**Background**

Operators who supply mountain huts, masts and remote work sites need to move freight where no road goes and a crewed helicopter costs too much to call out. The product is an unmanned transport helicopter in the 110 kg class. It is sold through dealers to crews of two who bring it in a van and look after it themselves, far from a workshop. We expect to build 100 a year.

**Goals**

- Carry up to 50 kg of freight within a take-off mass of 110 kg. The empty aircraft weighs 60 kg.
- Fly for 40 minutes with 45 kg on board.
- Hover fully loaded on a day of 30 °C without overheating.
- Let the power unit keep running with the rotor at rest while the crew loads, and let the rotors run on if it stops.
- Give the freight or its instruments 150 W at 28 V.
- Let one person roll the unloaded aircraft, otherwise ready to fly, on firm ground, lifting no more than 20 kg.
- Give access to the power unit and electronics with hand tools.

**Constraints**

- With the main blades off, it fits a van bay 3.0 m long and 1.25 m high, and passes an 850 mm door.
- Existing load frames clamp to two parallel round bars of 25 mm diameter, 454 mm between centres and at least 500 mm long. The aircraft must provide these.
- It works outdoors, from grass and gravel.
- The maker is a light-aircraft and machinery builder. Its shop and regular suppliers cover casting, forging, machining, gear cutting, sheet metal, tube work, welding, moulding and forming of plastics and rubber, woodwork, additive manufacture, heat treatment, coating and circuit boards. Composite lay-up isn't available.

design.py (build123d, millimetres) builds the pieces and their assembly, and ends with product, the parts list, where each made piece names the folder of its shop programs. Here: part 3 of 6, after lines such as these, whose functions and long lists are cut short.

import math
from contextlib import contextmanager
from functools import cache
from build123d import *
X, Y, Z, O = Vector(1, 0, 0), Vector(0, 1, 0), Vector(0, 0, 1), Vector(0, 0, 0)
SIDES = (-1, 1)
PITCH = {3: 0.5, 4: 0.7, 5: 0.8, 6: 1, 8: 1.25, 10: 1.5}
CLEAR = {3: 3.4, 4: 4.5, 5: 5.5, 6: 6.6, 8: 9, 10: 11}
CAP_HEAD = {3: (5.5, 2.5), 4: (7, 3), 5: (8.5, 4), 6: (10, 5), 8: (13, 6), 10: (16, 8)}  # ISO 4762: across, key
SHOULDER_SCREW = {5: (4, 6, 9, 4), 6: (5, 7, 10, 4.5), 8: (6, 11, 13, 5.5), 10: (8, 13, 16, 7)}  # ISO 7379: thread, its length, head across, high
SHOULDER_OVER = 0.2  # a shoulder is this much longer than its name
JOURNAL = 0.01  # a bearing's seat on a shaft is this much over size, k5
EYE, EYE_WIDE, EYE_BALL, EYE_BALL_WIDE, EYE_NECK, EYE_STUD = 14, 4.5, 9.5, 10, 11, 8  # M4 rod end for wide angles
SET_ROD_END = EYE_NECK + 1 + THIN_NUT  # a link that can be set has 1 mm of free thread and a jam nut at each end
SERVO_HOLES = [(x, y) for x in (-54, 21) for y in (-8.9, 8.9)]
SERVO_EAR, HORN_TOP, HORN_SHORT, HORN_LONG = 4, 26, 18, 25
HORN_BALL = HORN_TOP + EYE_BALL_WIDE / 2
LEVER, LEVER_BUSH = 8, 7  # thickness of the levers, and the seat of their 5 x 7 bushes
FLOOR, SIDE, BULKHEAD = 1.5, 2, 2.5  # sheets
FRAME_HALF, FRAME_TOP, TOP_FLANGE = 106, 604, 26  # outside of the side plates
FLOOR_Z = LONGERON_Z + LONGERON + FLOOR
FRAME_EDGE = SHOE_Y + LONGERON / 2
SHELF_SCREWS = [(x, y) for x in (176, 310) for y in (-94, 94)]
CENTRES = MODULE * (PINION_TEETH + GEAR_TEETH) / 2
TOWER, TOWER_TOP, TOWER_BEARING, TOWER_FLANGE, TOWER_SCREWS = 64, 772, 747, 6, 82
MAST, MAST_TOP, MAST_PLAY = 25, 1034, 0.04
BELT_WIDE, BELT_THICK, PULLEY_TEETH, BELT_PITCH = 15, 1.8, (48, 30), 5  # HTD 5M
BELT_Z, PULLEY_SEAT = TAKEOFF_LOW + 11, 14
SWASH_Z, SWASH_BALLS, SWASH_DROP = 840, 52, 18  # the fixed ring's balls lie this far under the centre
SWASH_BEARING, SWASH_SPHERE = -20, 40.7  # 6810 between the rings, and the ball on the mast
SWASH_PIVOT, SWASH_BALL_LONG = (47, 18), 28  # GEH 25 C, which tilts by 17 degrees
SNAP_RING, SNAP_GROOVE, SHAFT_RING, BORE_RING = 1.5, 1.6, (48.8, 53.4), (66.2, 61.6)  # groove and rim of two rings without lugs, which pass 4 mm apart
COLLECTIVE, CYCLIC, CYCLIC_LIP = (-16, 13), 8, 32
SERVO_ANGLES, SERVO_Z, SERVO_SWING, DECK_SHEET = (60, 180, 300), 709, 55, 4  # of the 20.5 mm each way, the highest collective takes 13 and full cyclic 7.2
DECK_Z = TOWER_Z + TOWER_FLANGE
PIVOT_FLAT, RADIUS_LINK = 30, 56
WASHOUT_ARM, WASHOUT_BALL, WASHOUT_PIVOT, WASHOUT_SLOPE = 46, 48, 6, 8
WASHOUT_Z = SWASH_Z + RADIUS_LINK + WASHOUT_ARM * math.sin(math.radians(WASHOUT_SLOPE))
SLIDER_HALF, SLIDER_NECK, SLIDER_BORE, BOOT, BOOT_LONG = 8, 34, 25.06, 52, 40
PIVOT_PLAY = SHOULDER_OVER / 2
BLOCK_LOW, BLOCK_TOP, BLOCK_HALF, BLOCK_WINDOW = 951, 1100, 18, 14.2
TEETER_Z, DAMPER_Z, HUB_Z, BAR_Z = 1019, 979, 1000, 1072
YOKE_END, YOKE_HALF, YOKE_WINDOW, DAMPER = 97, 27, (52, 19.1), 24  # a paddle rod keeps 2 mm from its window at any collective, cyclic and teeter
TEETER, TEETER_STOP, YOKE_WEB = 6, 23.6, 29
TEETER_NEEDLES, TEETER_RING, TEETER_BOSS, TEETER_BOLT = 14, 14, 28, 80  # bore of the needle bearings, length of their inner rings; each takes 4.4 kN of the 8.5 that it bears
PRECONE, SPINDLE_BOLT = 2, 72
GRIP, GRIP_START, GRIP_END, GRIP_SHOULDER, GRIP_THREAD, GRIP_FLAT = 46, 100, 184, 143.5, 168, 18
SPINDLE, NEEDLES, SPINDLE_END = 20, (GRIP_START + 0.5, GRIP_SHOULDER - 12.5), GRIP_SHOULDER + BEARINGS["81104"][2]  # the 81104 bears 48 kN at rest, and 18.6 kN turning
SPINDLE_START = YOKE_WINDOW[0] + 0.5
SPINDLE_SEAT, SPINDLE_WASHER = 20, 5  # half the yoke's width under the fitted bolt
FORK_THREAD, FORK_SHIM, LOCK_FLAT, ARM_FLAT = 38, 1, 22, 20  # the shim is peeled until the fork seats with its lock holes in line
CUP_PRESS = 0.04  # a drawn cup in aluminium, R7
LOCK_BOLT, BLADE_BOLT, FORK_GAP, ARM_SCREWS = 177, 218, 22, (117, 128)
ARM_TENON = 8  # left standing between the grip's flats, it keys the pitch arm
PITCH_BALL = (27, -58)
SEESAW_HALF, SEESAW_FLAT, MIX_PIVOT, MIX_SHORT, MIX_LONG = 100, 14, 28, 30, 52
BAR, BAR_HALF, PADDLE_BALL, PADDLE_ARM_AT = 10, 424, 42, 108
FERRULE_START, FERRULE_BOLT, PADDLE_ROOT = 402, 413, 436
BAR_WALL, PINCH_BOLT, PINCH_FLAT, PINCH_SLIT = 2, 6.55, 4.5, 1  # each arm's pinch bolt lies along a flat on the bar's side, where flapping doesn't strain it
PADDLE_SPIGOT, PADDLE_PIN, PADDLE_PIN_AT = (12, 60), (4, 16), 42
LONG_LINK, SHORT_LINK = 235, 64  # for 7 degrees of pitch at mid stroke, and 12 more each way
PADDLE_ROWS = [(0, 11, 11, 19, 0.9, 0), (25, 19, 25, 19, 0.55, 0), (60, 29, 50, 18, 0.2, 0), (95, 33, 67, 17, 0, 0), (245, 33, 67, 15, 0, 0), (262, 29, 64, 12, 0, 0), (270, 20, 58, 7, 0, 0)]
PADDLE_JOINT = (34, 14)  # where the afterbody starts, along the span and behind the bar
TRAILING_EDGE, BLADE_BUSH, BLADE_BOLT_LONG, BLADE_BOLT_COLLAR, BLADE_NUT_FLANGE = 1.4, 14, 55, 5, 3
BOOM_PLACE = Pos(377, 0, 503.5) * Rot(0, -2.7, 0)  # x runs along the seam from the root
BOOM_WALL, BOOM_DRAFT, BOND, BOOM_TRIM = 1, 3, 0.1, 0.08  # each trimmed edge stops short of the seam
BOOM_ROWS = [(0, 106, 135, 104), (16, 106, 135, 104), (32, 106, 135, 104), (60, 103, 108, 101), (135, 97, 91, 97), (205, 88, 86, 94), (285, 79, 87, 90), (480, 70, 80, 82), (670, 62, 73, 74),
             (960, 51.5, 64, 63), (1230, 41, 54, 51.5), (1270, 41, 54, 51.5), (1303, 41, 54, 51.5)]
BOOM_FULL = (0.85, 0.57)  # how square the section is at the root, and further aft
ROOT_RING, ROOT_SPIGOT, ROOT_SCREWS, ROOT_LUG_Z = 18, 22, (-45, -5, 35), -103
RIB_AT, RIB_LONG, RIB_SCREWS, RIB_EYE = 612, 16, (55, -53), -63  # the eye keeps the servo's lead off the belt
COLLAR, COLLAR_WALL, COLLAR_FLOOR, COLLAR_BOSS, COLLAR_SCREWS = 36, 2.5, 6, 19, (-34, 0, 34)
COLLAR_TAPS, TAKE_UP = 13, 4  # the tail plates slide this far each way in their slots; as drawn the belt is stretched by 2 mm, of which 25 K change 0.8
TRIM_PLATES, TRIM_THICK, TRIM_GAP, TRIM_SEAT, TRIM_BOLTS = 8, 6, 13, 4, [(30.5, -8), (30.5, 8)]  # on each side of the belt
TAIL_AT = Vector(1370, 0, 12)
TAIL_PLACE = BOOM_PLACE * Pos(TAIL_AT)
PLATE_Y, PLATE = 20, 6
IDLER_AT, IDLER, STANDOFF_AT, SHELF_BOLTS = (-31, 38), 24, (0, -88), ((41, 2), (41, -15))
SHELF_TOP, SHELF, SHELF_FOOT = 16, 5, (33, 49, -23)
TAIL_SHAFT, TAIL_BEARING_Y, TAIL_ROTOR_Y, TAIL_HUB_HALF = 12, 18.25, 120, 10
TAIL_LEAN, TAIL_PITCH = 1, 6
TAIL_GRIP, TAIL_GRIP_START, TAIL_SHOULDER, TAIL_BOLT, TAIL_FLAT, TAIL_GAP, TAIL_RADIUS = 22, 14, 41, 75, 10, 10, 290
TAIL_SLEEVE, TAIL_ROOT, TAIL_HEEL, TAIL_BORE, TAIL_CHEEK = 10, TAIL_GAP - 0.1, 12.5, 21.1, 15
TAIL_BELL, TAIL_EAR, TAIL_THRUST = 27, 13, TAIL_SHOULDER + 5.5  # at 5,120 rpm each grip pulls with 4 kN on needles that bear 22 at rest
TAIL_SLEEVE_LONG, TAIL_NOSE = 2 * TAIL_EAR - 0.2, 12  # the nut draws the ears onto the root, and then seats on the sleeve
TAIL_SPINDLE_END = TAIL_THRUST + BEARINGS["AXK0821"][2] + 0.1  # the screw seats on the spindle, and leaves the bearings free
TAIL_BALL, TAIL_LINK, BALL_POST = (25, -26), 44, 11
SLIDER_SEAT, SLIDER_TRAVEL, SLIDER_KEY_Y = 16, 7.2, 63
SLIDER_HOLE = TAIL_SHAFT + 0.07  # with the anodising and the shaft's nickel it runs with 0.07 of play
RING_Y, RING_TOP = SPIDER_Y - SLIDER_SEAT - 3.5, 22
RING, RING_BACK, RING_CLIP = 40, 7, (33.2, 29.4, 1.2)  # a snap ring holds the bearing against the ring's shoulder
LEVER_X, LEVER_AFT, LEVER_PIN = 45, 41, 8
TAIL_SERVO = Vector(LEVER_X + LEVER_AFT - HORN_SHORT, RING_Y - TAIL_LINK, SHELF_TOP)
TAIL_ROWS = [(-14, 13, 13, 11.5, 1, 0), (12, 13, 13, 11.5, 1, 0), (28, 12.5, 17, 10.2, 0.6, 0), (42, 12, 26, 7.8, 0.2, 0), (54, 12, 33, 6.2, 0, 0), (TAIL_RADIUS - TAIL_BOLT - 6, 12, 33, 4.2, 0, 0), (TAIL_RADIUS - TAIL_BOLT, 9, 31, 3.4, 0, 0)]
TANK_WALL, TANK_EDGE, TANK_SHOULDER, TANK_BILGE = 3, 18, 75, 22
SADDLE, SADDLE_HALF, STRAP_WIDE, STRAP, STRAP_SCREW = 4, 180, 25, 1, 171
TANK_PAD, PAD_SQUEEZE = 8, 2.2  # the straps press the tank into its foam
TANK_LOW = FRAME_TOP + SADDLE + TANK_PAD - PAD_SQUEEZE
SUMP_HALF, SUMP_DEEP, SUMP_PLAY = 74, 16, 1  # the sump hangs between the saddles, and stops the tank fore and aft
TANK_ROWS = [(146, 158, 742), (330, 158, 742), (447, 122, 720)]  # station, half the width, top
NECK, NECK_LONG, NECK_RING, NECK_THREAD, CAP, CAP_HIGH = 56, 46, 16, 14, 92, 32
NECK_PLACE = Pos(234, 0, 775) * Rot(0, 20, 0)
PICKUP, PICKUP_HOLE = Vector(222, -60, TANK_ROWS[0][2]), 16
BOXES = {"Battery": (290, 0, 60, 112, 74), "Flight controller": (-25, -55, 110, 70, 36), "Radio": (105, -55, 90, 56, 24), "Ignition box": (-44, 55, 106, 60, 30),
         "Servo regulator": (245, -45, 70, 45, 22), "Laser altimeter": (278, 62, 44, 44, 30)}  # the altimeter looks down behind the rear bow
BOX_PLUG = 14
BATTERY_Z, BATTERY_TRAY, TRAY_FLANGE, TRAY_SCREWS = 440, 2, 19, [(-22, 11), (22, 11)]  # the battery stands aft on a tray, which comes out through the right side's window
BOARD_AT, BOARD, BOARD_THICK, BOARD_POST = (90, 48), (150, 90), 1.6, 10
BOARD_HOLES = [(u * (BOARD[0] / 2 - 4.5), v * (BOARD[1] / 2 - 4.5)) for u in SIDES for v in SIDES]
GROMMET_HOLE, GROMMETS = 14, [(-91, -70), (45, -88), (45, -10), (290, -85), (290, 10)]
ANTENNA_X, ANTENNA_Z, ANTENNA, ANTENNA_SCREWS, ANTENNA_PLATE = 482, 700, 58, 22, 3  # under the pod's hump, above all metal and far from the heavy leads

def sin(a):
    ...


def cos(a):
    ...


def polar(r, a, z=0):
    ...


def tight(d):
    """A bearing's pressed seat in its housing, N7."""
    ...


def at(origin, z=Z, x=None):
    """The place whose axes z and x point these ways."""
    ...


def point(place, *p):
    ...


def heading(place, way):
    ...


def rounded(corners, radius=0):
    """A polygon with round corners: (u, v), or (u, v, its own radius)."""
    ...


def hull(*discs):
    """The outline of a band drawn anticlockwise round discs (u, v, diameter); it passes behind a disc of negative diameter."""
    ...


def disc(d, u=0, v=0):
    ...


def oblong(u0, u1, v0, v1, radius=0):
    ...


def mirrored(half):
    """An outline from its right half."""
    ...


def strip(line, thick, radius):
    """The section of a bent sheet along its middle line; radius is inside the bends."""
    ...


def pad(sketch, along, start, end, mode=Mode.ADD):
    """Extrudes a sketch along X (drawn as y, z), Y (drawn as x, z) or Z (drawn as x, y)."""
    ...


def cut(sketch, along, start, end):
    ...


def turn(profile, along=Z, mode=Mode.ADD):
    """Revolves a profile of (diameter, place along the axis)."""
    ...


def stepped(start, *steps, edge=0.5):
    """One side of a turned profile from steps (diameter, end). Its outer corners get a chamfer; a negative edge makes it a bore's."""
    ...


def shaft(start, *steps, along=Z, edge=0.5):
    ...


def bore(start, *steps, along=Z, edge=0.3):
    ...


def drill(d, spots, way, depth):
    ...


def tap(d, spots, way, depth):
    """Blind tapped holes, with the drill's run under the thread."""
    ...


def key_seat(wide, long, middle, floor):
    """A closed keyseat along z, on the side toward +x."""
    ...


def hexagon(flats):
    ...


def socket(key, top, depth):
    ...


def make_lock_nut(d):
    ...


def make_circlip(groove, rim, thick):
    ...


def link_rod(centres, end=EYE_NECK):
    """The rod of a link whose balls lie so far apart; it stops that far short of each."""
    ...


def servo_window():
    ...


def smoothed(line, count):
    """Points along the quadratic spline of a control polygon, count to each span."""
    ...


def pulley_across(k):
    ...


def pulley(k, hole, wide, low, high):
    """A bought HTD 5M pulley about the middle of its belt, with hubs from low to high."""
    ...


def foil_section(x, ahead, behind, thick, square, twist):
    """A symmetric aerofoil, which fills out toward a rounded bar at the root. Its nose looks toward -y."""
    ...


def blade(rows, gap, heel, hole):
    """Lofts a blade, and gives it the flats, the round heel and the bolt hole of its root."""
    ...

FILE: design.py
@cache
def make_blade_nut():
    with BuildPart() as nut:
        turn([(10, 0), (25, 0), (25, BLADE_NUT_FLANGE - 1), (20, BLADE_NUT_FLANGE), (10, BLADE_NUT_FLANGE)])
        add(Pos(0, 0, BLADE_NUT_FLANGE) * make_lock_nut(10))
    return nut.part


@cache
def make_blade_bush():
    with BuildPart() as bush:
        shaft(0.1 - FORK_GAP / 2, (BLADE_BUSH - 0.1, FORK_GAP / 2 - 0.1))
        bore(0.1 - FORK_GAP / 2, (10.1, FORK_GAP / 2 - 0.1))
    return bush.part


@cache
def whole_paddle():
    with BuildPart() as whole:
        add(Solid.make_loft([foil_section(*row) for row in PADDLE_ROWS], ruled=True))
    return whole.part


def paddle_afterbody_plan():
    x, y = PADDLE_JOINT
    return rounded([(x, 200), (x, y, 10), (PADDLE_ROOT, y), (PADDLE_ROOT, 200)])


@cache
def make_paddle():
    with BuildPart() as nose:
        add(whole_paddle())
        cut(paddle_afterbody_plan(), Z, -BAR - 5, BAR + 5)
        drill(PADDLE_SPIGOT[0], [O], X, PADDLE_SPIGOT[1] + 1)
        drill(PADDLE_PIN[0] + 0.1, [(PADDLE_PIN_AT, 0, -BAR - 5)], Z, 2 * BAR + 10)
    return nose.part


@cache
def make_paddle_afterbody():
    with BuildPart() as afterbody:
        add(whole_paddle())
        pad(paddle_afterbody_plan(), Z, -BAR - 5, BAR + 5, Mode.INTERSECT)
    return afterbody.part


@cache
def make_paddle_ferrule():
    """Along the bar, from the paddle's root. Its spigot is plain, and runs out into the shoulder by a cone."""
    start, d, long = FERRULE_START - PADDLE_ROOT, PADDLE_SPIGOT[0] - 0.1, PADDLE_SPIGOT[1]
    with BuildPart() as ferrule:
        turn([(0, start), *stepped(start, (18, -1)), (d + 2, -1), (d, 0), (d, long - 1), (d - 2, long), (0, long)], X)
        drill(BAR + 0.1, [X * start], X, BAR_HALF - FERRULE_START + 1)
        for s in SIDES:
            cut(oblong(start, start + 20, s * 8, s * 10), Y, -10, 10)
        drill(4.1, [(x, 0, -10) for x in (FERRULE_BOLT - PADDLE_ROOT, PADDLE_PIN_AT)], Z, 20)
    return ferrule.part


@cache
def make_stabiliser_bar():
    with BuildPart() as bar:
        pad(disc(BAR), Y, -BAR_HALF, BAR_HALF)
        drill(BAR - 2 * BAR_WALL, [Y * -BAR_HALF], Y, 2 * BAR_HALF)
        drill(4.1, [(0, s * FERRULE_BOLT, -BAR) for s in SIDES], Z, 2 * BAR)
        for s in SIDES:
            cut(oblong(s * PINCH_FLAT, s * BAR, -s * (PADDLE_ARM_AT - 3), -s * (PADDLE_ARM_AT + 3)), Z, -BAR, BAR)
    return bar.part


@cache
def make_paddle_arm():
    """Clamped on the bar, it reaches back to the head's middle; about the middle of the bar."""
    near, far, x = 7 - PADDLE_ARM_AT, -7 - PADDLE_ARM_AT, -PADDLE_BALL
    with BuildPart() as arm:
        pad(rounded([(12, near, 2), (12, far, 2), (-18, far, 8), (x - 4.5, -78, 12), (x - 4.5, -5), (x + 4.5, -5), (x + 4.5, -75, 8), (-17, near, 6)]), Z, -8, 8)
        for s in SIDES:
            cut(oblong(-50, -14, -120, 0), Z, s * 4.5, s * 8)
        drill(BAR + 0.02, [Y * far], Y, 14)
        cut(oblong(0, 12, far, near), Z, -PINCH_SLIT / 2, PINCH_SLIT / 2)
        drill(4.1, [(PINCH_BOLT, -PADDLE_ARM_AT, -8)], Z, 16)
        tap(4, [(x, -5, 0)], -Y, 8)
    return arm.part


@cache
def make_seesaw():
    with BuildPart() as seesaw:
        shaft(-SEESAW_HALF, (24, -88), (19, -36), (30, 36), (19, 88), (24, SEESAW_HALF), along=Y)
        bore(-SEESAW_HALF, (tight(19), 5 - SEESAW_HALF), (13, SEESAW_HALF - 5), (tight(19), SEESAW_HALF), along=Y)
        for s in SIDES:
            cut(oblong(s * SEESAW_FLAT, s * 20, -20, 20), Y, -40, 40)
            cut(oblong(-20, 20, s * 10, s * 20), Y, -40, 40)
            drill(5, [X * s * SEESAW_FLAT], X * -s, 10)
            drill(4, [(s * SEESAW_FLAT, -s * MIX_PIVOT, 0)], X * -s, 10)
    return seesaw.part


def lever(outline, pivots, balls):
    with BuildPart() as arm:
        pad(outline, Z, 0, LEVER)
        drill(LEVER_BUSH, [X * x for x in pivots], Z, LEVER)
        drill(4, [X * x for x in balls], Z, LEVER)
    return arm.part


@cache
def make_mixing_lever():
    return lever(hull((0, 0, 13), (MIX_LONG, 0, 10)), [0], [MIX_SHORT, MIX_LONG])


@cache
def make_washout_arm():
    return lever(hull((-WASHOUT_BALL, 0, 10), (0, 0, 17), (WASHOUT_ARM, 0, 13), (0, 0, 17)), [0, WASHOUT_ARM], [-WASHOUT_BALL])


@cache
def make_scissor_arm():
    return lever(hull((0, 0, 13), (SWASH_BALLS, 0, 13)), [0, SWASH_BALLS], [])


@cache
def make_radius_link():
    """Hangs from its hinge along y; the rod end at its foot lies on y = 0."""
    foot = EYE_NECK - RADIUS_LINK
    with BuildPart() as arm:
        pad(rounded([(-PIVOT_FLAT, 5), (-PIVOT_FLAT, -5), (-20, -5, 4), (-4, -26, 10), (-4, foot), (4, foot), (4, 5, 3)]), X, -4.5, 4.5)
        tap(4, [Y * -PIVOT_FLAT], Y, 8)
        tap(4, [Z * foot], Z, EYE_STUD + 1)
    return arm.part


@cache
def make_washout_slider():
    with BuildPart() as slider:
        pad(oblong(-21, 21, -PIVOT_FLAT, PIVOT_FLAT, 9), Z, -SLIDER_HALF, SLIDER_HALF)
        pad(disc(SLIDER_NECK), Z, -SLIDER_HALF - 6, SLIDER_HALF + 6)
        drill(SLIDER_BORE, [Z * -15], Z, 30)
        cut(oblong(0, 15.3, -3.03, 3.03), Z, -15, 15)
        for s in SIDES:
            tap(4, [(s * WASHOUT_PIVOT, -s * PIVOT_FLAT, 0)], Y * s, 8)
    return slider.part


@cache
def make_mast_boot():
    folds = [((BOOT, BOOT - 10)[k % 2], 7 + 3 * k) for k in range(11)]
    with BuildPart() as boot:
        turn([(SLIDER_NECK, 0), (SLIDER_NECK + 4, 0), (SLIDER_NECK + 4, 4), *folds, (BOOT - 10, BOOT_LONG), (BOOT - 14, BOOT_LONG), *((d - 4, z) for d, z in folds[::-1]), (SLIDER_NECK, 5)])
    return boot.part


@cache
def make_boot_clip():
    with BuildPart() as clip:
        turn([(SLIDER_NECK + 4, 0.3), (SLIDER_NECK + 5.2, 0.3), (SLIDER_NECK + 5.2, 3.8), (SLIDER_NECK + 4, 3.8)])
    return clip.part


@cache
def make_swash_ball():
    half = SWASH_BALL_LONG / 2
    with BuildPart() as ball:
        Sphere(SWASH_SPHERE / 2)
        pad(disc(SWASH_PIVOT[0]), Z, -half, half, Mode.INTERSECT)
        drill(MAST, [Z * -half], Z, SWASH_BALL_LONG)
    return ball.part


@cache
def make_swash_socket():
    with BuildPart() as race:
        shaft(-SWASH_PIVOT[1] / 2, (SWASH_PIVOT[0], SWASH_PIVOT[1] / 2))
        Sphere(SWASH_SPHERE / 2 + 0.03, mode=Mode.SUBTRACT)
    return race.part


@cache
def make_bore_circlip():
    return make_circlip(*BORE_RING, SNAP_RING)


@cache
def make_shaft_circlip():
    return make_circlip(*SHAFT_RING, SNAP_RING)


def snap_groove(floor, mouth):
    """Under the swashplate's bearing."""
    turn([(floor, SWASH_BEARING - SNAP_GROOVE), (mouth, SWASH_BEARING - SNAP_GROOVE), (mouth, SWASH_BEARING), (floor, SWASH_BEARING)], Z, Mode.SUBTRACT)


def star(d, angles, reach, wide, low, high):
    """A disc with lugs for ball bolts, blended into it."""
    half = math.degrees(math.asin((wide / 2 + 5) / (d / 2 + 5)))
    edges, angles = [], sorted(angles)
    for a, b in zip(angles, angles[1:] + [angles[0] + 360]):
        lug = lambda angle, s: (point(Rot(0, 0, angle), reach, s * wide / 2, 0), point(Rot(0, 0, angle), (d / 2 + 5) * cos(half), s * wide / 2, 0), polar(d / 2, angle + s * half), polar(d / 2 + 5, angle + s * half))
        (p, q, r, c), (u, v, w, e) = lug(a, 1), lug(b, -1)
        edges += [Edge.make_line(lug(a, -1)[0], p), Edge.make_line(p, q), Edge.make_three_point_arc(q, c + (q + r - c * 2).normalized() * 5, r), Edge.make_three_point_arc(r, polar(d / 2, (a + b) / 2), w),
                  Edge.make_three_point_arc(w, e + (v + w - e * 2).normalized() * 5, v), Edge.make_line(v, u)]
    pad(Face(Wire(edges)), Z, low, high)


@cache
def make_turning_ring():
    reach, half = SWASH_BALLS - EYE_BALL_WIDE / 2, SWASH_PIVOT[1] / 2
    with BuildPart() as upper:
        shaft(SWASH_BEARING - 4.5, (50 + 2 * JOURNAL, SWASH_BEARING + 7), (54, -half - 2), (59, half), edge=0.3)
        snap_groove(SHAFT_RING[0], 52)
        star(62, range(0, 360, 90), reach, 11, -5.5, 5.5)
        bore(SWASH_BEARING - 4.5, (CYCLIC_LIP, SWASH_BEARING - 0.5), (41.5, -half), (tight(SWASH_PIVOT[0]), half))
        for a in range(0, 360, 90):
            tap(4, [polar(reach, a)], polar(-1, a), 12)
    return upper.part


@cache
def make_fixed_ring():
    reach, low, high = SWASH_BALLS - EYE_BALL_WIDE / 2, SWASH_BEARING - 5, SWASH_BEARING + 8.5
    with BuildPart() as lower:
        star(74, (0, *SERVO_ANGLES), reach, 10, low, high)
        bore(low, (tight(65), SWASH_BEARING + 7), (61, high))
        snap_groove(BORE_RING[0], 63)
        for a in (0, *SERVO_ANGLES):
            tap(4, [polar(reach, a, -SWASH_DROP)], polar(-1, a), 8)
    return lower.part

def servo_place(a):
    return Rot(0, 0, a) * at((SWASH_BALLS + HORN_LONG, HORN_BALL, SERVO_Z), -Y, -Z)


@cache
def make_servo_deck():
    """A pinwheel with three upright tabs for the swashplate servos"""
    t, r, z = DECK_SHEET, SWASH_BALLS + HORN_LONG, SERVO_Z - DECK_Z
    with BuildPart() as tab:
        pad(strip([(8, t / 2), (HORN_BALL + t / 2, t / 2), (HORN_BALL + t / 2, z + 62)], t, 4), X, r - 22, r + 22)
        pad(rounded([(0, -22), (r + 22, 8), (r + 22, 20), (0, 20)]), Z, 0, t)
        cut(Pos(r, z) * Rot(0, 0, -90) * servo_window(), Y, HORN_BALL, HORN_BALL + t)
        drill(4, [(r + v, HORN_BALL, z - u) for u, v in SERVO_HOLES], Y, t)
    with BuildPart() as deck:
        pad(disc(TOWER_SCREWS + 18), Z, 0, t)
        add([Rot(0, 0, a) * tab.part for a in SERVO_ANGLES])
        drill(TOWER + 1, [O], Z, t)
        drill(CLEAR[5], [polar(TOWER_SCREWS / 2, a) for a in range(30, 390, 60)], Z, t)
    return deck.part


@cache
def make_centre_block():
    """About the teeter pin."""
    bar, low, top = BAR_Z - TEETER_Z, BLOCK_LOW - TEETER_Z, BLOCK_TOP - TEETER_Z
    cheek = SEESAW_FLAT + 12
    with BuildPart() as block:
        pad(rounded(mirrored([(19, low), (19, bar - 32, 12), (cheek, bar - 14, 12), (cheek, bar + 9, 8), (cheek - 6, top, 4)])), Y, -BLOCK_HALF, BLOCK_HALF)
        cut(oblong(-BLOCK_WINDOW, BLOCK_WINDOW, bar - 15.2, bar + 15.2, 3.2), Y, -BLOCK_HALF, BLOCK_HALF)
        drill(MAST, [Z * low], Z, MAST_TOP + 3 - BLOCK_LOW)
        drill(10, [Y * -BLOCK_HALF], Y, 2 * BLOCK_HALF)
        drill(8, [(0, -BLOCK_HALF, DAMPER_Z - TEETER_Z)], Y, 2 * BLOCK_HALF)
        drill(5, [(s * 11, -BLOCK_HALF, top - 6.5) for s in SIDES], Y, 2 * BLOCK_HALF)
        drill(8, [(-cheek, 0, bar)], X, 2 * cheek)
    return block.part


def spindle_place(a):
    """From the teeter pin: x runs out along a spindle."""
    return Pos(0, 0, HUB_Z - TEETER_Z) * Rot(0, 0, a) * Rot(0, -PRECONE, 0)


@cache
def make_yoke():
    end, (long, half) = [(p.X, p.Z, 2) for p in (point(spindle_place(0), YOKE_END, 0, z) for z in (-19, 19))], YOKE_WINDOW
    with BuildPart() as yoke:
        pad(rounded(mirrored([(0, -64, 16), (28, -37.5, 25), *end, (21, 0.5, 25), (0, 19.5, 12)])), Y, -YOKE_HALF, YOKE_HALF)
        pad(rounded([(s * x, s * y) for s in SIDES for x, y in ((56, -YOKE_HALF), (YOKE_END + 3, -20), (YOKE_END + 3, 20), (56, YOKE_HALF))]), Z, -70, 30, Mode.INTERSECT)
        pad(disc(TEETER_BOSS), Y, -half - 12, half + 12)
        cut(rounded(mirrored([(28, -half, 5.5), (TEETER_STOP, -6, 6), (TEETER_STOP, 6, 6), (28, half, 5.5)])), Z, -70, 30)
        for s in SIDES:
            cut(oblong(s * YOKE_WEB, s * long, -half, half, 5.5), Z, -70, 30)
        drill(TEETER_NEEDLES + 6 - CUP_PRESS, [Y * (-half - 12)], Y, 2 * half + 24)
        drill(DAMPER, [(0, -YOKE_HALF, DAMPER_Z - TEETER_Z)], Y, 2 * YOKE_HALF)
        for a in (0, 180):
            arm = spindle_place(a)
            drill(SPINDLE, [point(arm, YOKE_END, 0, 0)], heading(arm, -X), YOKE_END - long + 2)
            drill(8, [point(arm, SPINDLE_BOLT, -YOKE_HALF, 0)], heading(arm, Y), 2 * YOKE_HALF)
            for s in SIDES:
                drill(17, [point(arm, SPINDLE_BOLT, s * SPINDLE_SEAT, 0)], heading(arm, Y * s), YOKE_HALF)
    return yoke.part


@cache
def make_teeter_bolt():
    head, key = CAP_HEAD[10]
    with BuildPart() as bolt:
        shaft(-TEETER_BOLT, (10, 18 - TEETER_BOLT), (9.98, 0), (head, 10), edge=0.3)
        socket(key, 10, 5.5)
    return bolt.part


@cache
def make_damper():
    with BuildPart() as damper:
        pad(disc(DAMPER - 0.1), Z, 0, 8)
        drill(8, [O], Z, 8)
    return damper.part


@cache
def make_spindle():
    """One diameter without a shoulder, so that nothing notches it where it bends."""
    with BuildPart() as spindle:
        shaft(SPINDLE_START, (SPINDLE - 0.02, SPINDLE_END), along=X)
        tap(10, [X * SPINDLE_END], -X, 18)
        drill(8, [(SPINDLE_BOLT, -SPINDLE / 2, 0)], Y, SPINDLE)
    return spindle.part


@cache
def make_grip():
    ribs, cup = [step for x in (104, 119, 134, 145, 156, 167) for step in ((GRIP, x), (GRIP - 3, x + 3))], SPINDLE + 6 - CUP_PRESS
    with BuildPart() as grip:
        shaft(GRIP_START, *ribs, (GRIP, GRIP_END), along=X)
        bore(GRIP_START, (cup, NEEDLES[0] + 12), (SPINDLE + 2, NEEDLES[1]), (cup, GRIP_SHOULDER), (35.1, GRIP_SHOULDER + 2.5), (36, GRIP_THREAD - 3), (FORK_THREAD + 0.4, GRIP_THREAD), (FORK_THREAD, GRIP_END), along=X)
        drill(5, [(x, -GRIP / 2, 0) for x in ARM_SCREWS], Y, 14)
        for s in SIDES:
            cut(oblong(GRIP_START - 5, 138, s * ARM_TENON / 2, s * GRIP / 2, 3.2), Y, -GRIP, -ARM_FLAT)
            cut(oblong(GRIP_THREAD + 1, GRIP_END, s * LOCK_FLAT, s * GRIP), Y, -GRIP, GRIP)
        drill(5.1, [(LOCK_BOLT, 0, -GRIP)], Z, 2 * GRIP)
    return grip.part


@cache
def make_blade_fork():
    with BuildPart() as fork:
        shaft(GRIP_THREAD + 1, (FORK_THREAD, GRIP_END - 2.5), (FORK_THREAD - 2.2, GRIP_END + FORK_SHIM), (GRIP, BLADE_BOLT + 18), along=X)
        drill(25, [X * (GRIP_THREAD + 1)], X, 18)
        cut(oblong(BLADE_BOLT - 23, BLADE_BOLT + 20, -FORK_GAP / 2, FORK_GAP / 2), Y, -GRIP, GRIP)
        for s in SIDES:
            cut(oblong(GRIP_END + 8, BLADE_BOLT + 20, s * GRIP_FLAT, s * GRIP), Y, -GRIP, GRIP)
        pad(hull((BLADE_BOLT, 0, 35), (GRIP_THREAD - 30, 0, 70)), Z, -GRIP, GRIP, Mode.INTERSECT)
        drill(10.1, [(BLADE_BOLT, 0, -GRIP)], Z, 2 * GRIP)
        drill(5.1, [(LOCK_BOLT, 0, -GRIP)], Z, 2 * GRIP)
    return fork.part


@cache
def make_pitch_arm():
    x, y = PITCH_BALL[0] + EYE_BALL_WIDE / 2, PITCH_BALL[1]
    with BuildPart() as arm:
        pad(rounded([(134, -ARM_FLAT), (104, -ARM_FLAT), (98, -28, 6), (46, y + 5, 10), (x, y + 5), (x, y - 5), (48, y - 5, 10), (100, -40, 8), (106, -ARM_FLAT - 9, 3.2), (134, -ARM_FLAT - 9, 2)]), Z, -11, 11)
        pad(rounded([(x, -5), (98, -11), (134, -11), (134, 11), (98, 11), (x, 5)]), Y, -70, 0, Mode.INTERSECT)
        cut(oblong(90, 140, -ARM_TENON / 2 - 0.01, ARM_TENON / 2 + 0.01), Y, -ARM_FLAT, -GRIP / 2 - 0.2)
        drill(CLEAR[5], [(u, -ARM_FLAT, 0) for u in ARM_SCREWS], -Y, 9)
        tap(4, [(x, y, 0)], X, 8)
    return arm.part


def washout_place(a):
    """A washout arm on its pivot: x toward the radius link, z outward."""
    return Rot(0, 0, a) * at((WASHOUT_PIVOT, -PIVOT_FLAT - PIVOT_PLAY, WASHOUT_Z), -Y, X) * Rot(0, 0, -WASHOUT_SLOPE)


def paddle_link_ends(a):
    """The lower ball stands on a post, so that the rod runs through the middle of its window in the yoke."""
    return point(washout_place(a), -WASHOUT_BALL, 0, -BALL_POST - EYE_BALL_WIDE / 2), point(Rot(0, 0, a), -PADDLE_BALL, 0, BAR_Z)


@cache
def make_paddle_rod():
    low, high = paddle_link_ends(0)
    return link_rod((high - low).length)


@cache
def make_push_rod():
    return link_rod(SWASH_Z - SWASH_DROP - SERVO_Z)


@cache
def make_mixer_rod():
    return link_rod(LONG_LINK)


@cache
def make_pitch_rod():
    """Set in half turns, to track the blades."""
    return link_rod(SHORT_LINK, SET_ROD_END)


def half_oval(s, half, high):
    """From seam to seam across the boom; a negative height gives the lower half."""
    full = BOOM_FULL[1] + (BOOM_FULL[0] - BOOM_FULL[1]) * (1 + cos(min(max((s - 24) * 0.6, 0), 180))) / 2
    right = [(half, 0), (half - full * abs(high) * sin(BOOM_DRAFT), full * high), (full * half, high)]
    return Edge.make_bspline([Vector(s, y, z) for y, z in mirrored(right)], [0, 0, 0, 0, 1, 1, 2, 2, 2, 2], 3)


def boom_line(side, inset):
    """Stations of the upper (1) or lower (-1) half as (along, half the width, height), inset from the skin."""
    line = smoothed([Vector(s, half, above if side > 0 else below) for s, half, below, above in BOOM_ROWS], 3)
    slopes = [line[min(k + 1, len(line) - 1)] - line[max(k - 1, 0)] for k in range(len(line))]
    return [p - Vector(0, math.hypot(1, d.Y / d.X), math.hypot(1, d.Z / d.X)) * inset for p, d in zip(line, slopes)]


def boom_section(s, inset):
    """The whole outline at a station, drawn as y, z."""
    edges = []
    for side in SIDES:
        line = boom_line(side, inset)
        a, b = next((a, b) for a, b in zip(line, line[1:]) if b.X >= s - 1e-6)
        p = a + (b - a) * ((s - a.X) / (b.X - a.X))
        edges.append(Plane.YZ.offset(s).to_local_coords(half_oval(s, p.Y, p.Z * side)))
    return Face(Wire(edges))


@cache
def boom_plug(side, inset, past=0):
    """One half as a solid. With past it runs on beyond the ends and the seam, as the forming plug does."""
    line, sections = boom_line(side, inset), []
    for p in [line[0] - X * past] * bool(past) + line + [line[-1] + X * past] * bool(past):
        feet = [Vector(p.X, s * (p.Y + past * sin(BOOM_DRAFT)), -side * past) for s in SIDES] * bool(past)
        corners = [Vector(p.X, -p.Y, 0), *feet, Vector(p.X, p.Y, 0)]
        sections.append(Wire([half_oval(p.X, p.Y, p.Z * side), *(Edge.make_line(a, b) for a, b in zip(corners, corners[1:]))]))
    return Solid.make_loft(sections)


@cache
def rib_screws(side):
    """Where the rib's screws meet one half's skin, and the outward normals."""
    skin = boom_plug(side, 0).faces().sort_by(SortBy.AREA)[-1]
    return skin.find_intersection_points(Axis((RIB_AT, -200, RIB_SCREWS[side < 0]), Y))


def boom_half(side):
    with BuildPart() as half:
        add(boom_plug(side, 0))
        add(boom_plug(side, BOOM_WALL, 6), mode=Mode.SUBTRACT)
        add(extrude(Plane.XZ * oblong(BOOM_TRIM, BOOM_ROWS[-1][0] - BOOM_TRIM, side * BOOM_TRIM, side * 200), 200, both=True, mode=Mode.PRIVATE), mode=Mode.INTERSECT)
        for spot, out in rib_screws(side):
            drill(3.8, [spot + out], -out, BOOM_WALL + 2)
    return half.part


@cache
def make_boom_top():
    return boom_half(1)


@cache
def make_boom_bottom():
    return boom_half(-1)


@cache
def make_boom_rib():
    """In the boom's frame"""
    ends = [RIB_AT + s * RIB_LONG / 2 for s in SIDES]
    with BuildPart() as rib:
        loft([Plane.YZ.offset(s) * boom_section(s, BOOM_WALL + BOND) for s in ends])
        with BuildPart(mode=Mode.SUBTRACT):
            pad(boom_section(RIB_AT, BOOM_WALL + 3.5), X, *ends)
            for spot, out in rib_screws(1) + rib_screws(-1):
                cut(disc(19, *tuple(spot - out * 6)[1:]), X, *ends)
            cut(disc(17, 0, RIB_EYE - 1.5), X, *ends)
        cut(disc(9, 0, RIB_EYE), X, *ends)
        for spot, out in rib_screws(1) + rib_screws(-1):
            drill(2.7, [spot], -out, 18)
    return rib.part


@cache
def make_root_ring():
    """Carries the boom between the side plates and on its two struts"""
    wall = FRAME_HALF - SIDE
    with BuildPart() as root:
        pad(boom_section(0, 0) & oblong(-wall, wall, -200, 200), X, -4, 0)
        pad(oblong(-wall, wall, ROOT_LUG_Z, 0), X, -4, 0)
        pad(oblong(-wall, wall, ROOT_SCREWS[0] - 10, ROOT_SCREWS[-1] + 10), X, -ROOT_RING, 0)
        pad(oblong(-FRAME_EDGE, FRAME_EDGE, ROOT_LUG_Z - 8, ROOT_LUG_Z + 8), X, -ROOT_RING, 0)
        for inset, mode in ((BOND, Mode.ADD), (3, Mode.SUBTRACT)):
            loft([Plane.YZ.offset(x) * boom_section(0, BOOM_WALL + inset) for x in (0, ROOT_SPIGOT)], ruled=True, mode=mode)
        for low, high, radius in ((ROOT_LUG_Z + 8, 90, 40), (-124, ROOT_LUG_Z - 8, 6)):
            cut(oblong(-92 + 30 * (high < 0), 92 - 30 * (high < 0), low, high, radius), X, -ROOT_RING, 0)
        for s in SIDES:
            drill(5, [(-ROOT_RING / 2, s * wall, z) for z in ROOT_SCREWS], Y * -s, 24)
            tap(6, [(-ROOT_RING / 2, s * FRAME_EDGE, ROOT_LUG_Z)], Y * -s, 14)
    return root.part


@cache
def make_tail_collar():
    """About the boom's end."""
    end = BOOM_ROWS[-1][0]
    with BuildPart() as collar:
        pad(boom_section(end, -COLLAR_WALL), X, -COLLAR, COLLAR_FLOOR)
        cut(boom_section(end, -BOND), X, -COLLAR, 0)
        pad(oblong(-PLATE_Y, PLATE_Y, -46, 46), X, COLLAR_FLOOR, COLLAR_FLOOR + COLLAR_BOSS)
        for low, high in ((-16, 43), (-42, -22)):
            cut(oblong(-12, 12, low, high, 4), X, 0, COLLAR_FLOOR + COLLAR_BOSS)
        cut(oblong(-12, 12, 0, 50), X, COLLAR_FLOOR, COLLAR_FLOOR + COLLAR_BOSS)
        for s in SIDES:
            drill(5, [(COLLAR_FLOOR + COLLAR_TAPS, s * PLATE_Y, z) for z in COLLAR_SCREWS], Y * -s, 8)
            drill(CLEAR[5], [(0, s * y, z) for y, z in TRIM_BOLTS], X, COLLAR_FLOOR)
            drill(10, [(TRIM_SEAT, s * y, z) for y, z in TRIM_BOLTS], X, COLLAR_FLOOR - TRIM_SEAT)
    return collar.part


@cache
def make_trim_plate():
    """The right one, drawn as y, z about the boom's seam; turned over, it is the left one"""
    with BuildPart() as plate:
        pad(boom_section(BOOM_ROWS[-1][0], BOOM_WALL + 1) & oblong(TRIM_GAP, 60, -60, 60), Z, 0, TRIM_THICK)
        drill(6, TRIM_BOLTS, Z, TRIM_THICK)
    return plate.part


def plate_screws():
    front = BOOM_ROWS[-1][0] + COLLAR_FLOOR + COLLAR_TAPS - TAIL_AT.X
    return [(front, z - TAIL_AT.Z) for z in COLLAR_SCREWS]


@cache
def make_tail_plate():
    front, shelf = plate_screws()[0][0] - COLLAR_TAPS + TAKE_UP + 0.2, SHELF_TOP - SHELF - 0.1
    with BuildPart() as plate:
        pad(rounded([(front, 37, 2), (front, -66, 2), (-48, -64, 7), (2, -102, 7), (30, -52, 40), (50, -26, 6), (50, shelf, 2), (26, shelf, 8), (12, 24, 20), (-28, 48, 8)]), Z, 0, PLATE)
        for window in ([(-39, 23), (-39, -5), (-14, 4)], [(-39, -12), (-39, -38), (-14, -4)], [(-40, -56), (-5, -84), (-4, -14)], [(2, -84), (32, -32), (2, -15)], [(-22, 35), (-30, 25), (-15, 13), (-6, 17.5), (8, 19)]):
            cut(rounded(window, 2.6), Z, 0, PLATE)
        drill(tight(28), [O], Z, PLATE)
        for u, v in plate_screws():
            cut(hull((u - TAKE_UP, v, CLEAR[5]), (u + TAKE_UP, v, CLEAR[5])), Z, 0, PLATE)
        drill(CLEAR[5], [*SHELF_BOLTS, STANDOFF_AT], Z, PLATE)
        drill(8, [IDLER_AT], Z, PLATE)
    return plate.part


@cache
def make_tail_standoff():
    with BuildPart() as standoff:
        shaft(-PLATE_Y, (10, PLATE_Y))
        for s in SIDES:
            tap(5, [Z * s * PLATE_Y], Z * -s, 9)
    return standoff.part


@cache
def make_idler():
    with BuildPart() as roller:
        shaft(-11, (IDLER + 6, -9), (IDLER, 9), (IDLER + 6, 11), edge=0.3)
        bore(-11, (tight(16), -6), (13, 6), (tight(16), 11))
    return roller.part


@cache
def make_servo_shelf():
    """Carries the tail servo and the pitch lever; about the tail shaft."""
    (front, rear, low), servo_at = SHELF_FOOT, Pos(TAIL_SERVO.X, TAIL_SERVO.Y) * Rot(0, 0, 90)
    with BuildPart() as shelf:
        pad(rounded([(front, -PLATE_Y - PLATE, 3), (rear, -54, 4), (89, -54, 4), (89, 40, 4), (LEVER_X + 7, RING_Y + 7, 6), (LEVER_X - 7, RING_Y + 7, 6), (front, PLATE_Y + PLATE, 10)]), Z, SHELF_TOP - SHELF, SHELF_TOP)
        pad(oblong(front, rear, -PLATE_Y, PLATE_Y), Z, low, SHELF_TOP - SHELF)
        pad(disc(12, LEVER_X, RING_Y), Z, SHELF_TOP, RING_TOP + 1 - PIVOT_PLAY)
        cut(servo_at * servo_window(), Z, SHELF_TOP - SHELF, SHELF_TOP)
        drill(4, [point(servo_at, u, v, SHELF_TOP - SHELF) for u, v in SERVO_HOLES], Z, SHELF)
        drill(6, [(LEVER_X, RING_Y, SHELF_TOP - SHELF)], Z, 20)
        for s in SIDES:
            tap(5, [(u, s * PLATE_Y, v) for u, v in SHELF_BOLTS], Y * -s, 9)
    return shelf.part


@cache
def make_tail_shaft():
    """z runs to the right."""
    seat = TAIL_BEARING_Y + 8
    with BuildPart() as spindle:
        shaft(0.25 - seat, (TAIL_SHAFT + JOURNAL, seat), (16, seat + 3), (TAIL_SHAFT - 0.04, TAIL_ROTOR_Y + TAIL_HUB_HALF), edge=0.3)
        tap(5, [Z * (0.25 - seat)], Z, 10)
        key_seat(4, 18, 0, 3.5)
        key_seat(4, 36, SLIDER_KEY_Y, 3.5)
        drill(4.1, [(0, -TAIL_SHAFT, TAIL_ROTOR_Y)], Y, 2 * TAIL_SHAFT)
    return spindle.part


@cache
def make_tail_pulley():
    return pulley(1, TAIL_SHAFT, 4, 1 - TAIL_BEARING_Y, TAIL_BEARING_Y - 1)


@cache
def make_tail_belt():
    """It makes a quarter turn in the boom; its teeth are left off"""
    ends, radii = (Vector(CENTRES, 0, BELT_Z), TAIL_PLACE.position), [pulley_across(k) / 2 + BELT_THICK / 2 + 0.03 for k in (0, 1)]
    band = lambda spot, twist: Plane(spot, x_dir=Vector(0, cos(twist), sin(twist)), z_dir=X) * oblong(-BELT_THICK / 2, BELT_THICK / 2, -BELT_WIDE / 2, BELT_WIDE / 2)
    with BuildPart() as belt:
        revolve(band(ends[0] + Y * radii[0], 0), Axis(ends[0], Z), 180)
        revolve(band(ends[1] + Z * radii[1], 90), Axis(ends[1], Y), 180)
        for s in SIDES:
            a, b = ends[0] - Y * s * radii[0], ends[1] + Z * s * radii[1]
            loft([band(a + (b - a) * t, twist) for t, twist in ((0, 0), *((0.04 + 0.15 * k, -15 * k) for k in range(7)), (1, -90))], ruled=True)
    return belt.part


@cache
def make_tail_hub():
    end = TAIL_SPINDLE_END
    with BuildPart() as hub:
        shaft(-end, (7.98, -TAIL_GRIP_START), (10.4, 1 - TAIL_GRIP_START), (24, TAIL_GRIP_START - 1), (10.4, TAIL_GRIP_START), (7.98, end), along=X, edge=0.3)
        pad(oblong(-TAIL_HUB_HALF, TAIL_HUB_HALF, -TAIL_HUB_HALF, TAIL_HUB_HALF), X, -end, end, Mode.INTERSECT)
        drill(TAIL_SHAFT, [Z * -TAIL_HUB_HALF], Z, 2 * TAIL_HUB_HALF)
        drill(4.1, [Y * -TAIL_HUB_HALF], Y, 2 * TAIL_HUB_HALF)
        for s in SIDES:
            tap(5, [X * s * end], X * -s, 13)
    return hub.part


@cache
def make_tail_grip():
    end = TAIL_BOLT + TAIL_NOSE + 0.2
    with BuildPart() as grip:
        turn([(0, TAIL_GRIP_START), (TAIL_GRIP - 1, TAIL_GRIP_START), (TAIL_GRIP, TAIL_GRIP_START + 0.5), (TAIL_GRIP, TAIL_SHOULDER - 3), (TAIL_BELL, TAIL_SHOULDER + 2), (TAIL_BELL, end), (0, end)], X)
        bore(TAIL_GRIP_START, (tight(16), TAIL_GRIP_START + 5), (13, TAIL_SHOULDER), (tight(16), TAIL_THRUST), (TAIL_BORE, end), along=X)
        cut(oblong(TAIL_BOLT - TAIL_HEEL - 1, end, -TAIL_GAP / 2, TAIL_GAP / 2), Y, -TAIL_BELL, TAIL_BELL)
        for s in SIDES:
            cut(oblong(TAIL_BOLT - 8, end, s * TAIL_EAR, s * TAIL_BELL), Y, -TAIL_BELL, TAIL_BELL)
        pad(hull((TAIL_BOLT, 0, 2 * TAIL_NOSE), (0, 0, 76)), Z, -TAIL_BELL, TAIL_BELL, Mode.INTERSECT)
        cut(oblong(TAIL_BALL[0] - 5, TAIL_BALL[0] + 5, -TAIL_GRIP, -TAIL_FLAT), Z, -TAIL_GRIP, TAIL_GRIP)
        drill(4, [(TAIL_BALL[0], -TAIL_FLAT, 0)], Y, TAIL_FLAT)
        drill(TAIL_SLEEVE, [(TAIL_BOLT, 0, -TAIL_BELL)], Z, 2 * TAIL_BELL)
    return grip.part


@cache
def make_tail_cheek():
    """Fills a hollow ear once the bearings are in, and bears on the blade's root"""
    with BuildPart() as cheek:
        pad(disc(TAIL_BORE - 0.04) & oblong(-TAIL_BORE, TAIL_BORE, TAIL_GAP / 2, TAIL_BORE), X, -TAIL_CHEEK / 2, TAIL_CHEEK / 2)
        drill(TAIL_SLEEVE + 0.1, [O], Z, TAIL_BORE)
    return cheek.part


@cache
def make_tail_sleeve():
    """Ground to slide through ears, cheeks and blade."""
    with BuildPart() as sleeve:
        shaft(0, (TAIL_SLEEVE - 0.02, TAIL_SLEEVE_LONG), edge=0.3)
        drill(6.1, [O], Z, TAIL_SLEEVE_LONG)
    return sleeve.part


@cache
def make_tail_blade():
    with BuildPart() as tail:
        blade(TAIL_ROWS, TAIL_ROOT, TAIL_HEEL, TAIL_SLEEVE)
    return tail.part


@cache
def make_ball_post():
    with BuildPart() as post:
        turn([(4.1, 0), (8, 0), (8, 3), (5.6, BALL_POST - 2), (5.6, BALL_POST), (4.1, BALL_POST)])
    return post.part


def spider_ball():
    return TAIL_BALL[0], TAIL_BALL[1] * cos(TAIL_PITCH)


@cache
def make_pitch_slider():
    """Sleeve and spider in one; z points toward the boom."""
    x, face = spider_ball()[0], spider_ball()[1] + EYE_BALL_WIDE / 2
    arm = [(-4, -12, 12), (x - 4.5, -13, 3), (x - 4.5, face), (x + 4.5, face), (x + 4.5, -7, 6)]
    with BuildPart() as slider:
        shaft(4, (23, SLIDER_SEAT), (20 + JOURNAL, SLIDER_SEAT + 7), (19, SLIDER_SEAT + 8.3), (20 + JOURNAL, SLIDER_SEAT + 10), edge=0.2)
        pad(rounded([(s * p[0], s * p[1], *p[2:]) for s in SIDES for p in arm[1:] + [(9, 13, 12)]]), Z, -4.5, 4.5)
        drill(SLIDER_HOLE, [Z * -4.5], Z, 40)
        cut(oblong(0, 7.8, -2.03, 2.03), Z, -4.5, 40)
        for s in SIDES:
            tap(4, [(s * x, s * face, 0)], Y * s, 8)
    return slider.part


@cache
def make_slider_circlip():
    return make_circlip(19, 24, 1.2)


@cache
def make_ring_circlip():
    return make_circlip(*RING_CLIP)


@cache
def make_pitch_ring():
    """Its stalk points along +x; z points toward the boom."""
    with BuildPart() as ring:
        pad(rounded([(RING_TOP, -4), (RING_TOP, 4), (10, 14), (10, -14)]), Z, -5, RING_BACK)
        pad(disc(RING), Z, -5, RING_BACK)
        bore(-5, (29, -3.5), (tight(32), 3.5), (RING_CLIP[0], 3.6 + RING_CLIP[2]), (tight(32), RING_BACK), edge=0.4)
        drill(4, [X * RING_TOP], -X, 10)
    return ring.part


@cache
def make_tail_lever():
    with BuildPart() as arm:
        pad(rounded([(EYE_NECK - LEVER_X, -4), (0, -9, 30), (LEVER_AFT + 5, -5, 4), (LEVER_AFT + 5, 5, 4), (0, 9, 30), (EYE_NECK - LEVER_X, 4)]), Z, 0, LEVER)
        drill(LEVER_PIN + 2, [O], Z, LEVER)
        drill(4, [X * LEVER_AFT], Z, LEVER)
        tap(4, [(EYE_NECK - LEVER_X, 0, LEVER / 2)], X, EYE_STUD + 1)
    return arm.part


@cache
def make_tail_rod():
    return link_rod(TAIL_LINK)


def tank_body(inset):
    sections = []
    for k, (x, half, top) in enumerate(TANK_ROWS):
        outline = rounded(mirrored([(half - inset, TANK_LOW + inset, TANK_BILGE - inset), (half - inset, top - inset, TANK_SHOULDER - inset)]))
        sections.append((Plane.YZ.offset(x + inset * (1 - k)) * outline).outer_wire())
    body = Solid.make_loft(sections, ruled=True)
    ends = body.faces().sort_by(Axis.X)
    body = body.fillet(TANK_EDGE - inset, ends[0].edges() + ends[-1].edges())
    (front, _), (rear, _) = SHELF_SCREWS[::2]
    gap = STRAP_WIDE / 2 + SUMP_PLAY + inset
    sump = Solid.extrude(Pos(0, 0, TANK_LOW - SUMP_DEEP + inset) * oblong(front + gap, rear - gap, inset - SUMP_HALF, SUMP_HALF - inset, 14 - inset), Z * 2 * SUMP_DEEP)
    body += sump.fillet(6 - inset, sump.faces().sort_by(Axis.Z)[0].edges())
    body = body.fillet(3 + inset, body.faces().filter_by(Axis.Z).sort_by(Axis.Z)[1].inner_wires()[0].edges())
    body += NECK_PLACE * Solid.make_cylinder(NECK / 2 - inset, NECK_LONG + 55 - inset, Plane(Z * -55))
    return body.fillet(5 + inset, max(body.faces().filter_by(Axis.Z), key=lambda f: f.center().Z).inner_wires()[0].edges())


@cache
def make_tank():
    with BuildPart() as tank:
        add(tank_body(0))
        add(tank_body(TANK_WALL), mode=Mode.SUBTRACT)
        drill(NECK - 2 * TANK_WALL, [point(NECK_PLACE, 0, 0, NECK_LONG)], heading(NECK_PLACE, -Z), TANK_WALL)
        drill(PICKUP_HOLE, [PICKUP], -Z, TANK_WALL)
    return tank.part


@cache
def make_filler_neck():
    with BuildPart() as neck:
        turn([(NECK - 2 * TANK_WALL, 0), (NECK, 0), (NECK, NECK_RING - 0.8), (NECK - 1.6, NECK_RING), (NECK - 2 * TANK_WALL, NECK_RING)])
    return neck.part


@cache
def make_tank_cap():
    """About the neck's mouth."""
    low = -NECK_THREAD
    with BuildPart() as cap:
        turn([(0, low), (CAP, low), *((CAP * cos(a), low + 3 + (CAP_HIGH - 3) * sin(a)) for a in range(0, 90, 10)), (0, low + CAP_HIGH)])
        for a in range(0, 360, 45):
            add(Rot(0, 0, a) * Solid.make_cylinder(9, 50, Plane((CAP / 2 + 10, 0, low - 4), z_dir=(-0.5, 0, 1))), mode=Mode.SUBTRACT)
        drill(NECK, [Z * low], Z, NECK_THREAD)
        shaft(low + CAP_HIGH - 2, (7, low + CAP_HIGH + 5))
    return cap.part


@cache
def make_fuel_pickup():
    with BuildPart() as pickup:
        shaft(TANK_LOW - SUMP_DEEP + TANK_WALL + 2 - PICKUP.Z, (10, -95), (6, -9), (13, -5), (12, 2), (20, 6), (10, 16))
        pad(disc(6, 0, 11), X, 0, -22)
    return pickup.part


@cache
def make_tank_grommet():
    """Drawn free: the pick-up's stem squeezes its wall by a fifth."""
    with BuildPart() as grommet:
        turn([(11, -5), (PICKUP_HOLE - 1, -5), (PICKUP_HOLE + 1.6, -TANK_WALL), (PICKUP_HOLE, -TANK_WALL), (PICKUP_HOLE, 0), (22, 0), (22, 2), (11, 2)])
    return grommet.part


@cache
def make_tank_saddle():
    with BuildPart() as saddle:
        pad(oblong(-STRAP_WIDE / 2, STRAP_WIDE / 2, -SADDLE_HALF, SADDLE_HALF, 4), Z, 0, SADDLE)
        drill(CLEAR[4], [Y * y for _, y in SHELF_SCREWS[:2]], Z, SADDLE)
        drill(4, [Y * s * STRAP_SCREW for s in SIDES], Z, SADDLE)
    return saddle.part


@cache
def make_tank_pad():
    with BuildPart() as foam:
        pad(oblong(-STRAP_WIDE / 2, STRAP_WIDE / 2, -85, 85), Z, 0, TANK_PAD)
    return foam.part


def strap_line():
    """The strap's middle line from its right foot, standing on the saddle."""
    _, half, top = TANK_ROWS[0]
    return mirrored([(SADDLE_HALF, STRAP / 2), (half + STRAP / 2, STRAP / 2, 2), (half + STRAP / 2, top - FRAME_TOP - SADDLE + STRAP / 2, TANK_SHOULDER)])


@cache
def make_tank_strap():
    with BuildPart() as strap:
        pad(strip(strap_line(), STRAP, 2), X, -STRAP_WIDE / 2, STRAP_WIDE / 2)
        drill(CLEAR[4], [Y * s * STRAP_SCREW for s in SIDES], Z, STRAP)
    return strap.part


def box_screws(name):
    _, _, long, wide, _ = BOXES[name]
    return [(u * (long / 2 - 7), v * (wide / 2 - 7)) for u in SIDES for v in SIDES if long * wide > 5000 or u == v]


def box_plug(name, k=0):
    """The mouth of a box's sockets, which stand in a row on its lid."""
    x, y, long, wide, high = BOXES[name]
    return Vector(x, y, (BATTERY_Z if name == "Battery" else FLOOR_Z) + high + 10) + (X if long > wide else Y) * (k * (BOX_PLUG + 6))


def box(name, plugs):
    x, y, long, wide, high = BOXES[name]
    with BuildPart() as case:
        pad(oblong(-long / 2, long / 2, -wide / 2, wide / 2, 5), Z, 0, high)
        chamfer(case.edges().group_by(Axis.Z)[-1], 1.5)
        drill(4, box_screws(name), Z, 7)
        for k in plugs:
            pad(disc(BOX_PLUG, box_plug(name, k).X - x, box_plug(name, k).Y - y), Z, high, high + 10)
    return case.part


@cache
def make_battery():
    return box("Battery", (-1, 1))


@cache
def make_battery_tray():
    """A channel from side to side of the frame, about the battery's foot"""
    wall, t, half = FRAME_HALF - SIDE, BATTERY_TRAY, BOXES["Battery"][2] / 2 + 2
    with BuildPart() as tray:
        pad(strip(mirrored([(wall - t / 2, TRAY_FLANGE), (wall - t / 2, -t / 2)]), t, 2.5), X, -half, half)
        drill(CLEAR[4], box_screws("Battery"), -Z, t)
        for s in SIDES:
            drill(5.4, [(u, s * wall, v) for u, v in TRAY_SCREWS], Y * -s, t)
    return tray.part


@cache
def make_flight_controller():
    return box("Flight controller", range(-2, 3))


@cache
def make_radio():
    return box("Radio", (-1, 0, 1))


@cache
def make_ignition_box():
    return box("Ignition box", range(-2, 3))


@cache
def make_servo_regulator():
    return box("Servo regulator", (-1, 1))


@cache
def make_laser_altimeter():
    return box("Laser altimeter", (0,))


@cache
def make_satellite_antenna():
    with BuildPart() as antenna:
        turn([(0, 0), (ANTENNA, 0), (ANTENNA, 10), (ANTENNA - 8, 17), (30, 21), (0, 22)])
        drill(4, [Y * s * ANTENNA_SCREWS for s in SIDES], Z, 7)
    return antenna.part


@cache
def make_antenna_post():
    """Its saddle is bonded on the boom"""
    boom, top = Pos(-ANTENNA_X, 0, -ANTENNA_Z) * BOOM_PLACE, -ANTENNA_PLATE
    foot = point(boom, ANTENNA_X - BOOM_PLACE.position.X, 0, boom_section(ANTENNA_X - BOOM_PLACE.position.X, 0).bounding_box().max.Y).Z
    with BuildPart() as post:
        pad(oblong(-28, 28, -17, 17, 8), Z, foot - 5, foot + 3)
        turn([(0, foot), (33, foot), (24, top), (ANTENNA - 2, top), (ANTENNA - 2, 0), (0, 0)])
        turn([(0, foot - 5), (28, foot - 5), (19, top), (19, 0), (0, 0)], Z, Mode.SUBTRACT)
        add(boom * boom_plug(1, -BOND), mode=Mode.SUBTRACT)
        drill(CLEAR[4], [Y * s * ANTENNA_SCREWS for s in SIDES], -Z, ANTENNA_PLATE)
    return post.part


@cache
def make_power_board():
    with BuildPart() as board:
        pad(oblong(-BOARD[0] / 2, BOARD[0] / 2, -BOARD[1] / 2, BOARD[1] / 2, 3), Z, 0, BOARD_THICK)
        drill(3.2, BOARD_HOLES, Z, BOARD_THICK)
    return board.part


@cache
def make_board_post():
    with BuildPart() as post:
        pad(hexagon(5.5), Z, 0, BOARD_POST)
        drill(3, [O], Z, BOARD_POST)
    return post.part


@cache
def make_grommet():
    with BuildPart() as grommet:
        turn([(9, -1.5), (16.5, -1.5), (16.5, 0), (GROMMET_HOLE, 0), (GROMMET_HOLE, FLOOR), (16.5, FLOOR), (16.5, FLOOR + 1.5), (9, FLOOR + 1.5)])
    return grommet.part


@cache
def make_stop_button():
    with BuildPart() as button:
        shaft(-26, (14, -12), (16, 0), (20, 5), (12, 9), (26, 17), edge=1)
    return button.part

@cache
def make_master_breaker():
    """From the inside of the panel."""
    with BuildPart() as breaker:
        pad(oblong(-10, 10, -15, 15, 1.5), Z, -30, 0)
        shaft(0, (12, 10), (6, 13), (10, 19))
    return breaker.part


@cache
def make_breaker_nut():
    with BuildPart() as nut:
        pad(hexagon(14), Z, 0, 2.5)
        drill(12, [O], Z, 2.5)
    return nut.part


@cache
def make_payload_socket():
    with BuildPart() as outlet:
        shaft(-20, (14, -12), (16, 0), (20, 2), (16, 12))
        drill(12, [Z * 12], -Z, 9)
    return outlet.part


@cache
def make_panel_nut():
    with BuildPart() as nut:
        pad(hexagon(19), Z, 0, 3)
        drill(16, [O], Z, 3)
    return nut.part


@cache
def make_tail_plug():
    with BuildPart() as plug:
        pad(oblong(-6, 6, -5, 5, 1.5), Z, 0, 16)
        pad(oblong(-7, 7, -6, 6, 1.5), Z, 16, 30)
    return plug.part


@cache
def make_load_plug():
    """Hangs on its lead by the front left leg."""
    with BuildPart() as plug:
        pad(oblong(-14, 14, -9, 9, 3), Z, -34, -6)
        shaft(-6, (10, 0))
    return plug.part


# ---- The bill of pieces, their places, and the order in which they go together
PIECES, PLACES, BODIES, STEPS = {}, {}, {"frame": []}, [[]]
JOINS, JOINTS, LOOPS, SERVOS, CABLES = [], [], [], [], []
AL61, AL75, AL52, CRMO, CASE_STEEL = "aluminium 6061-T6", "aluminium 7075-T6", "aluminium 5052-H32", "alloy steel 42CrMo4", "case-hardening steel 16MnCr5"
BLACK, BRIGHT, WHITE = "black anodised", "aluminium", "white paint"


def made(material, finish, *names, **more):
    for name in names:
        PIECES[name] = {"folder": name.lower().replace(" ", "_"), "material": material, "finish": finish, **more}


def bought(name, what, material=None, finish=None, grams=None, **more):
    PIECES[name] = {key: v for key, v in dict(bought=what, material=material, finish=finish, grams=grams, **more).items() if v is not None}
    return name


def thread(d, start, way, long, male=False, pitch=None):
    return {"male": male, "d": d, "pitch": pitch or PITCH[d], "from": Vector(start), "to": Vector(start) + way * long}


def place(piece, body, where):
    PLACES.setdefault(piece, []).append(where)
    BODIES.setdefault(body, []).append(name := f"{piece}-{len(PLACES[piece])}")
    return name


def step(names, way=None, travel=40, then=None, **more):
    """Without a way the copies start a group; with then they come by two moves."""
    moves = {} if way is None else {"from": way, "travel": travel} if then is None else {"path": [way * travel, then]}
    STEPS[-1].append({"put": names, **moves, **more})


def fit(piece, body, where, way=None, travel=40, **joins):
    """Puts one copy in from that way; joins are given as press="Other-1"."""
    step([name := place(piece, body, where)], way, travel)
    JOINS.extend([name, other, kind] for kind, others in joins.items() for other in ([others] if isinstance(others, str) else others))
    return name


@contextmanager
def group(name, way, travel, **more):
    STEPS.append([])
    yield
    steps = STEPS.pop()
    STEPS[-1].append({"group": name, "steps": steps})
    step(["@" + name], way, travel, **more)


def screws(kind, d, length, body, seats, out, finish=None, then=None):
    """Screws whose heads bear at the seats and look toward out. Cap screws are class 12.9; machine screws without a lock nut go in with medium threadlocker."""
    standard = {"Cap": f"ISO4762 M{d}x{length}", "Button": f"ISO7380 M{d}x{length}", "Set": f"ISO4026 M{d}x{length}", "Tapping": f"TAPPING {d}x{length}"}[kind]
    piece = bought(f"{kind} screw {standard.split()[1]}" + f" {finish}" * bool(finish), standard, finish=finish and {"black": "blackened steel", "white": WHITE}[finish])
    step(names := [place(piece, body, at(p, out)) for p in seats], out, length + 2, then)
    return names


def nuts(d, body, seats, out, then=None, travel=None):
    step([place(bought(f"Lock nut M{d}", f"ISO10511 M{d}"), body, at(p, out)) for p in seats], out, travel or 3 * d, then)


def rivets(name, seats, out, behind, size="4 x 10", grip="5 to 6.5", finish=BLACK):
    """Blind rivets; behind names the copy over which each one's tail is upset."""
    piece = bought(name, f"blind rivet {size}, dome, aluminium, grip {grip}", "aluminium AlMg3.5", finish, set=True)
    step(names := [place(piece, "frame", at(p, out)) for p in seats], out, 14)
    JOINS.extend([rivet, other, "stake"] for rivet, other in zip(names, behind))


def o_ring(inside, cord, body, where, way, travel):
    return fit(bought(f"O-ring {inside}x{cord}", f"ORING {inside}x{cord}", "rubber FKM", "black rubber"), body, where, way, travel)


def shoulder_screw(d, length, body, seat, out):
    """A pivot whose shoulder stands on the seat."""
    size, run = SHOULDER_SCREW[d][:2]
    piece = bought(f"Shoulder screw {d}x{length}", f"shoulder screw {d} x {length}, M{size}, 12.9", "alloy steel 12.9", "blackened steel", threads=[thread(size, Z * (-length - SHOULDER_OVER), -Z, run, True)])
    return fit(piece, body, at(seat + out * (length + SHOULDER_OVER), out), out, length + run + 2)


def ring(kind, inside, outside, long, body, where, way, travel=30, **joins):
    what = {"Bush": "wrapped composite bush", "Shim": "shim ring DIN 988", "Washer": "hardened washer", "Spacer": "spacer sleeve", "Thrust washer": "composite thrust washer",
            "Peel shim": "laminated shim that peels in layers of 0.025", "Inner ring": "hardened inner ring for needle bearings, IR"}[kind]
    return fit(bought(f"{kind} {inside}x{outside}x{long}", f"{what} {inside} x {outside} x {long}", "steel", "bright steel"), body, where, way, travel, **joins)
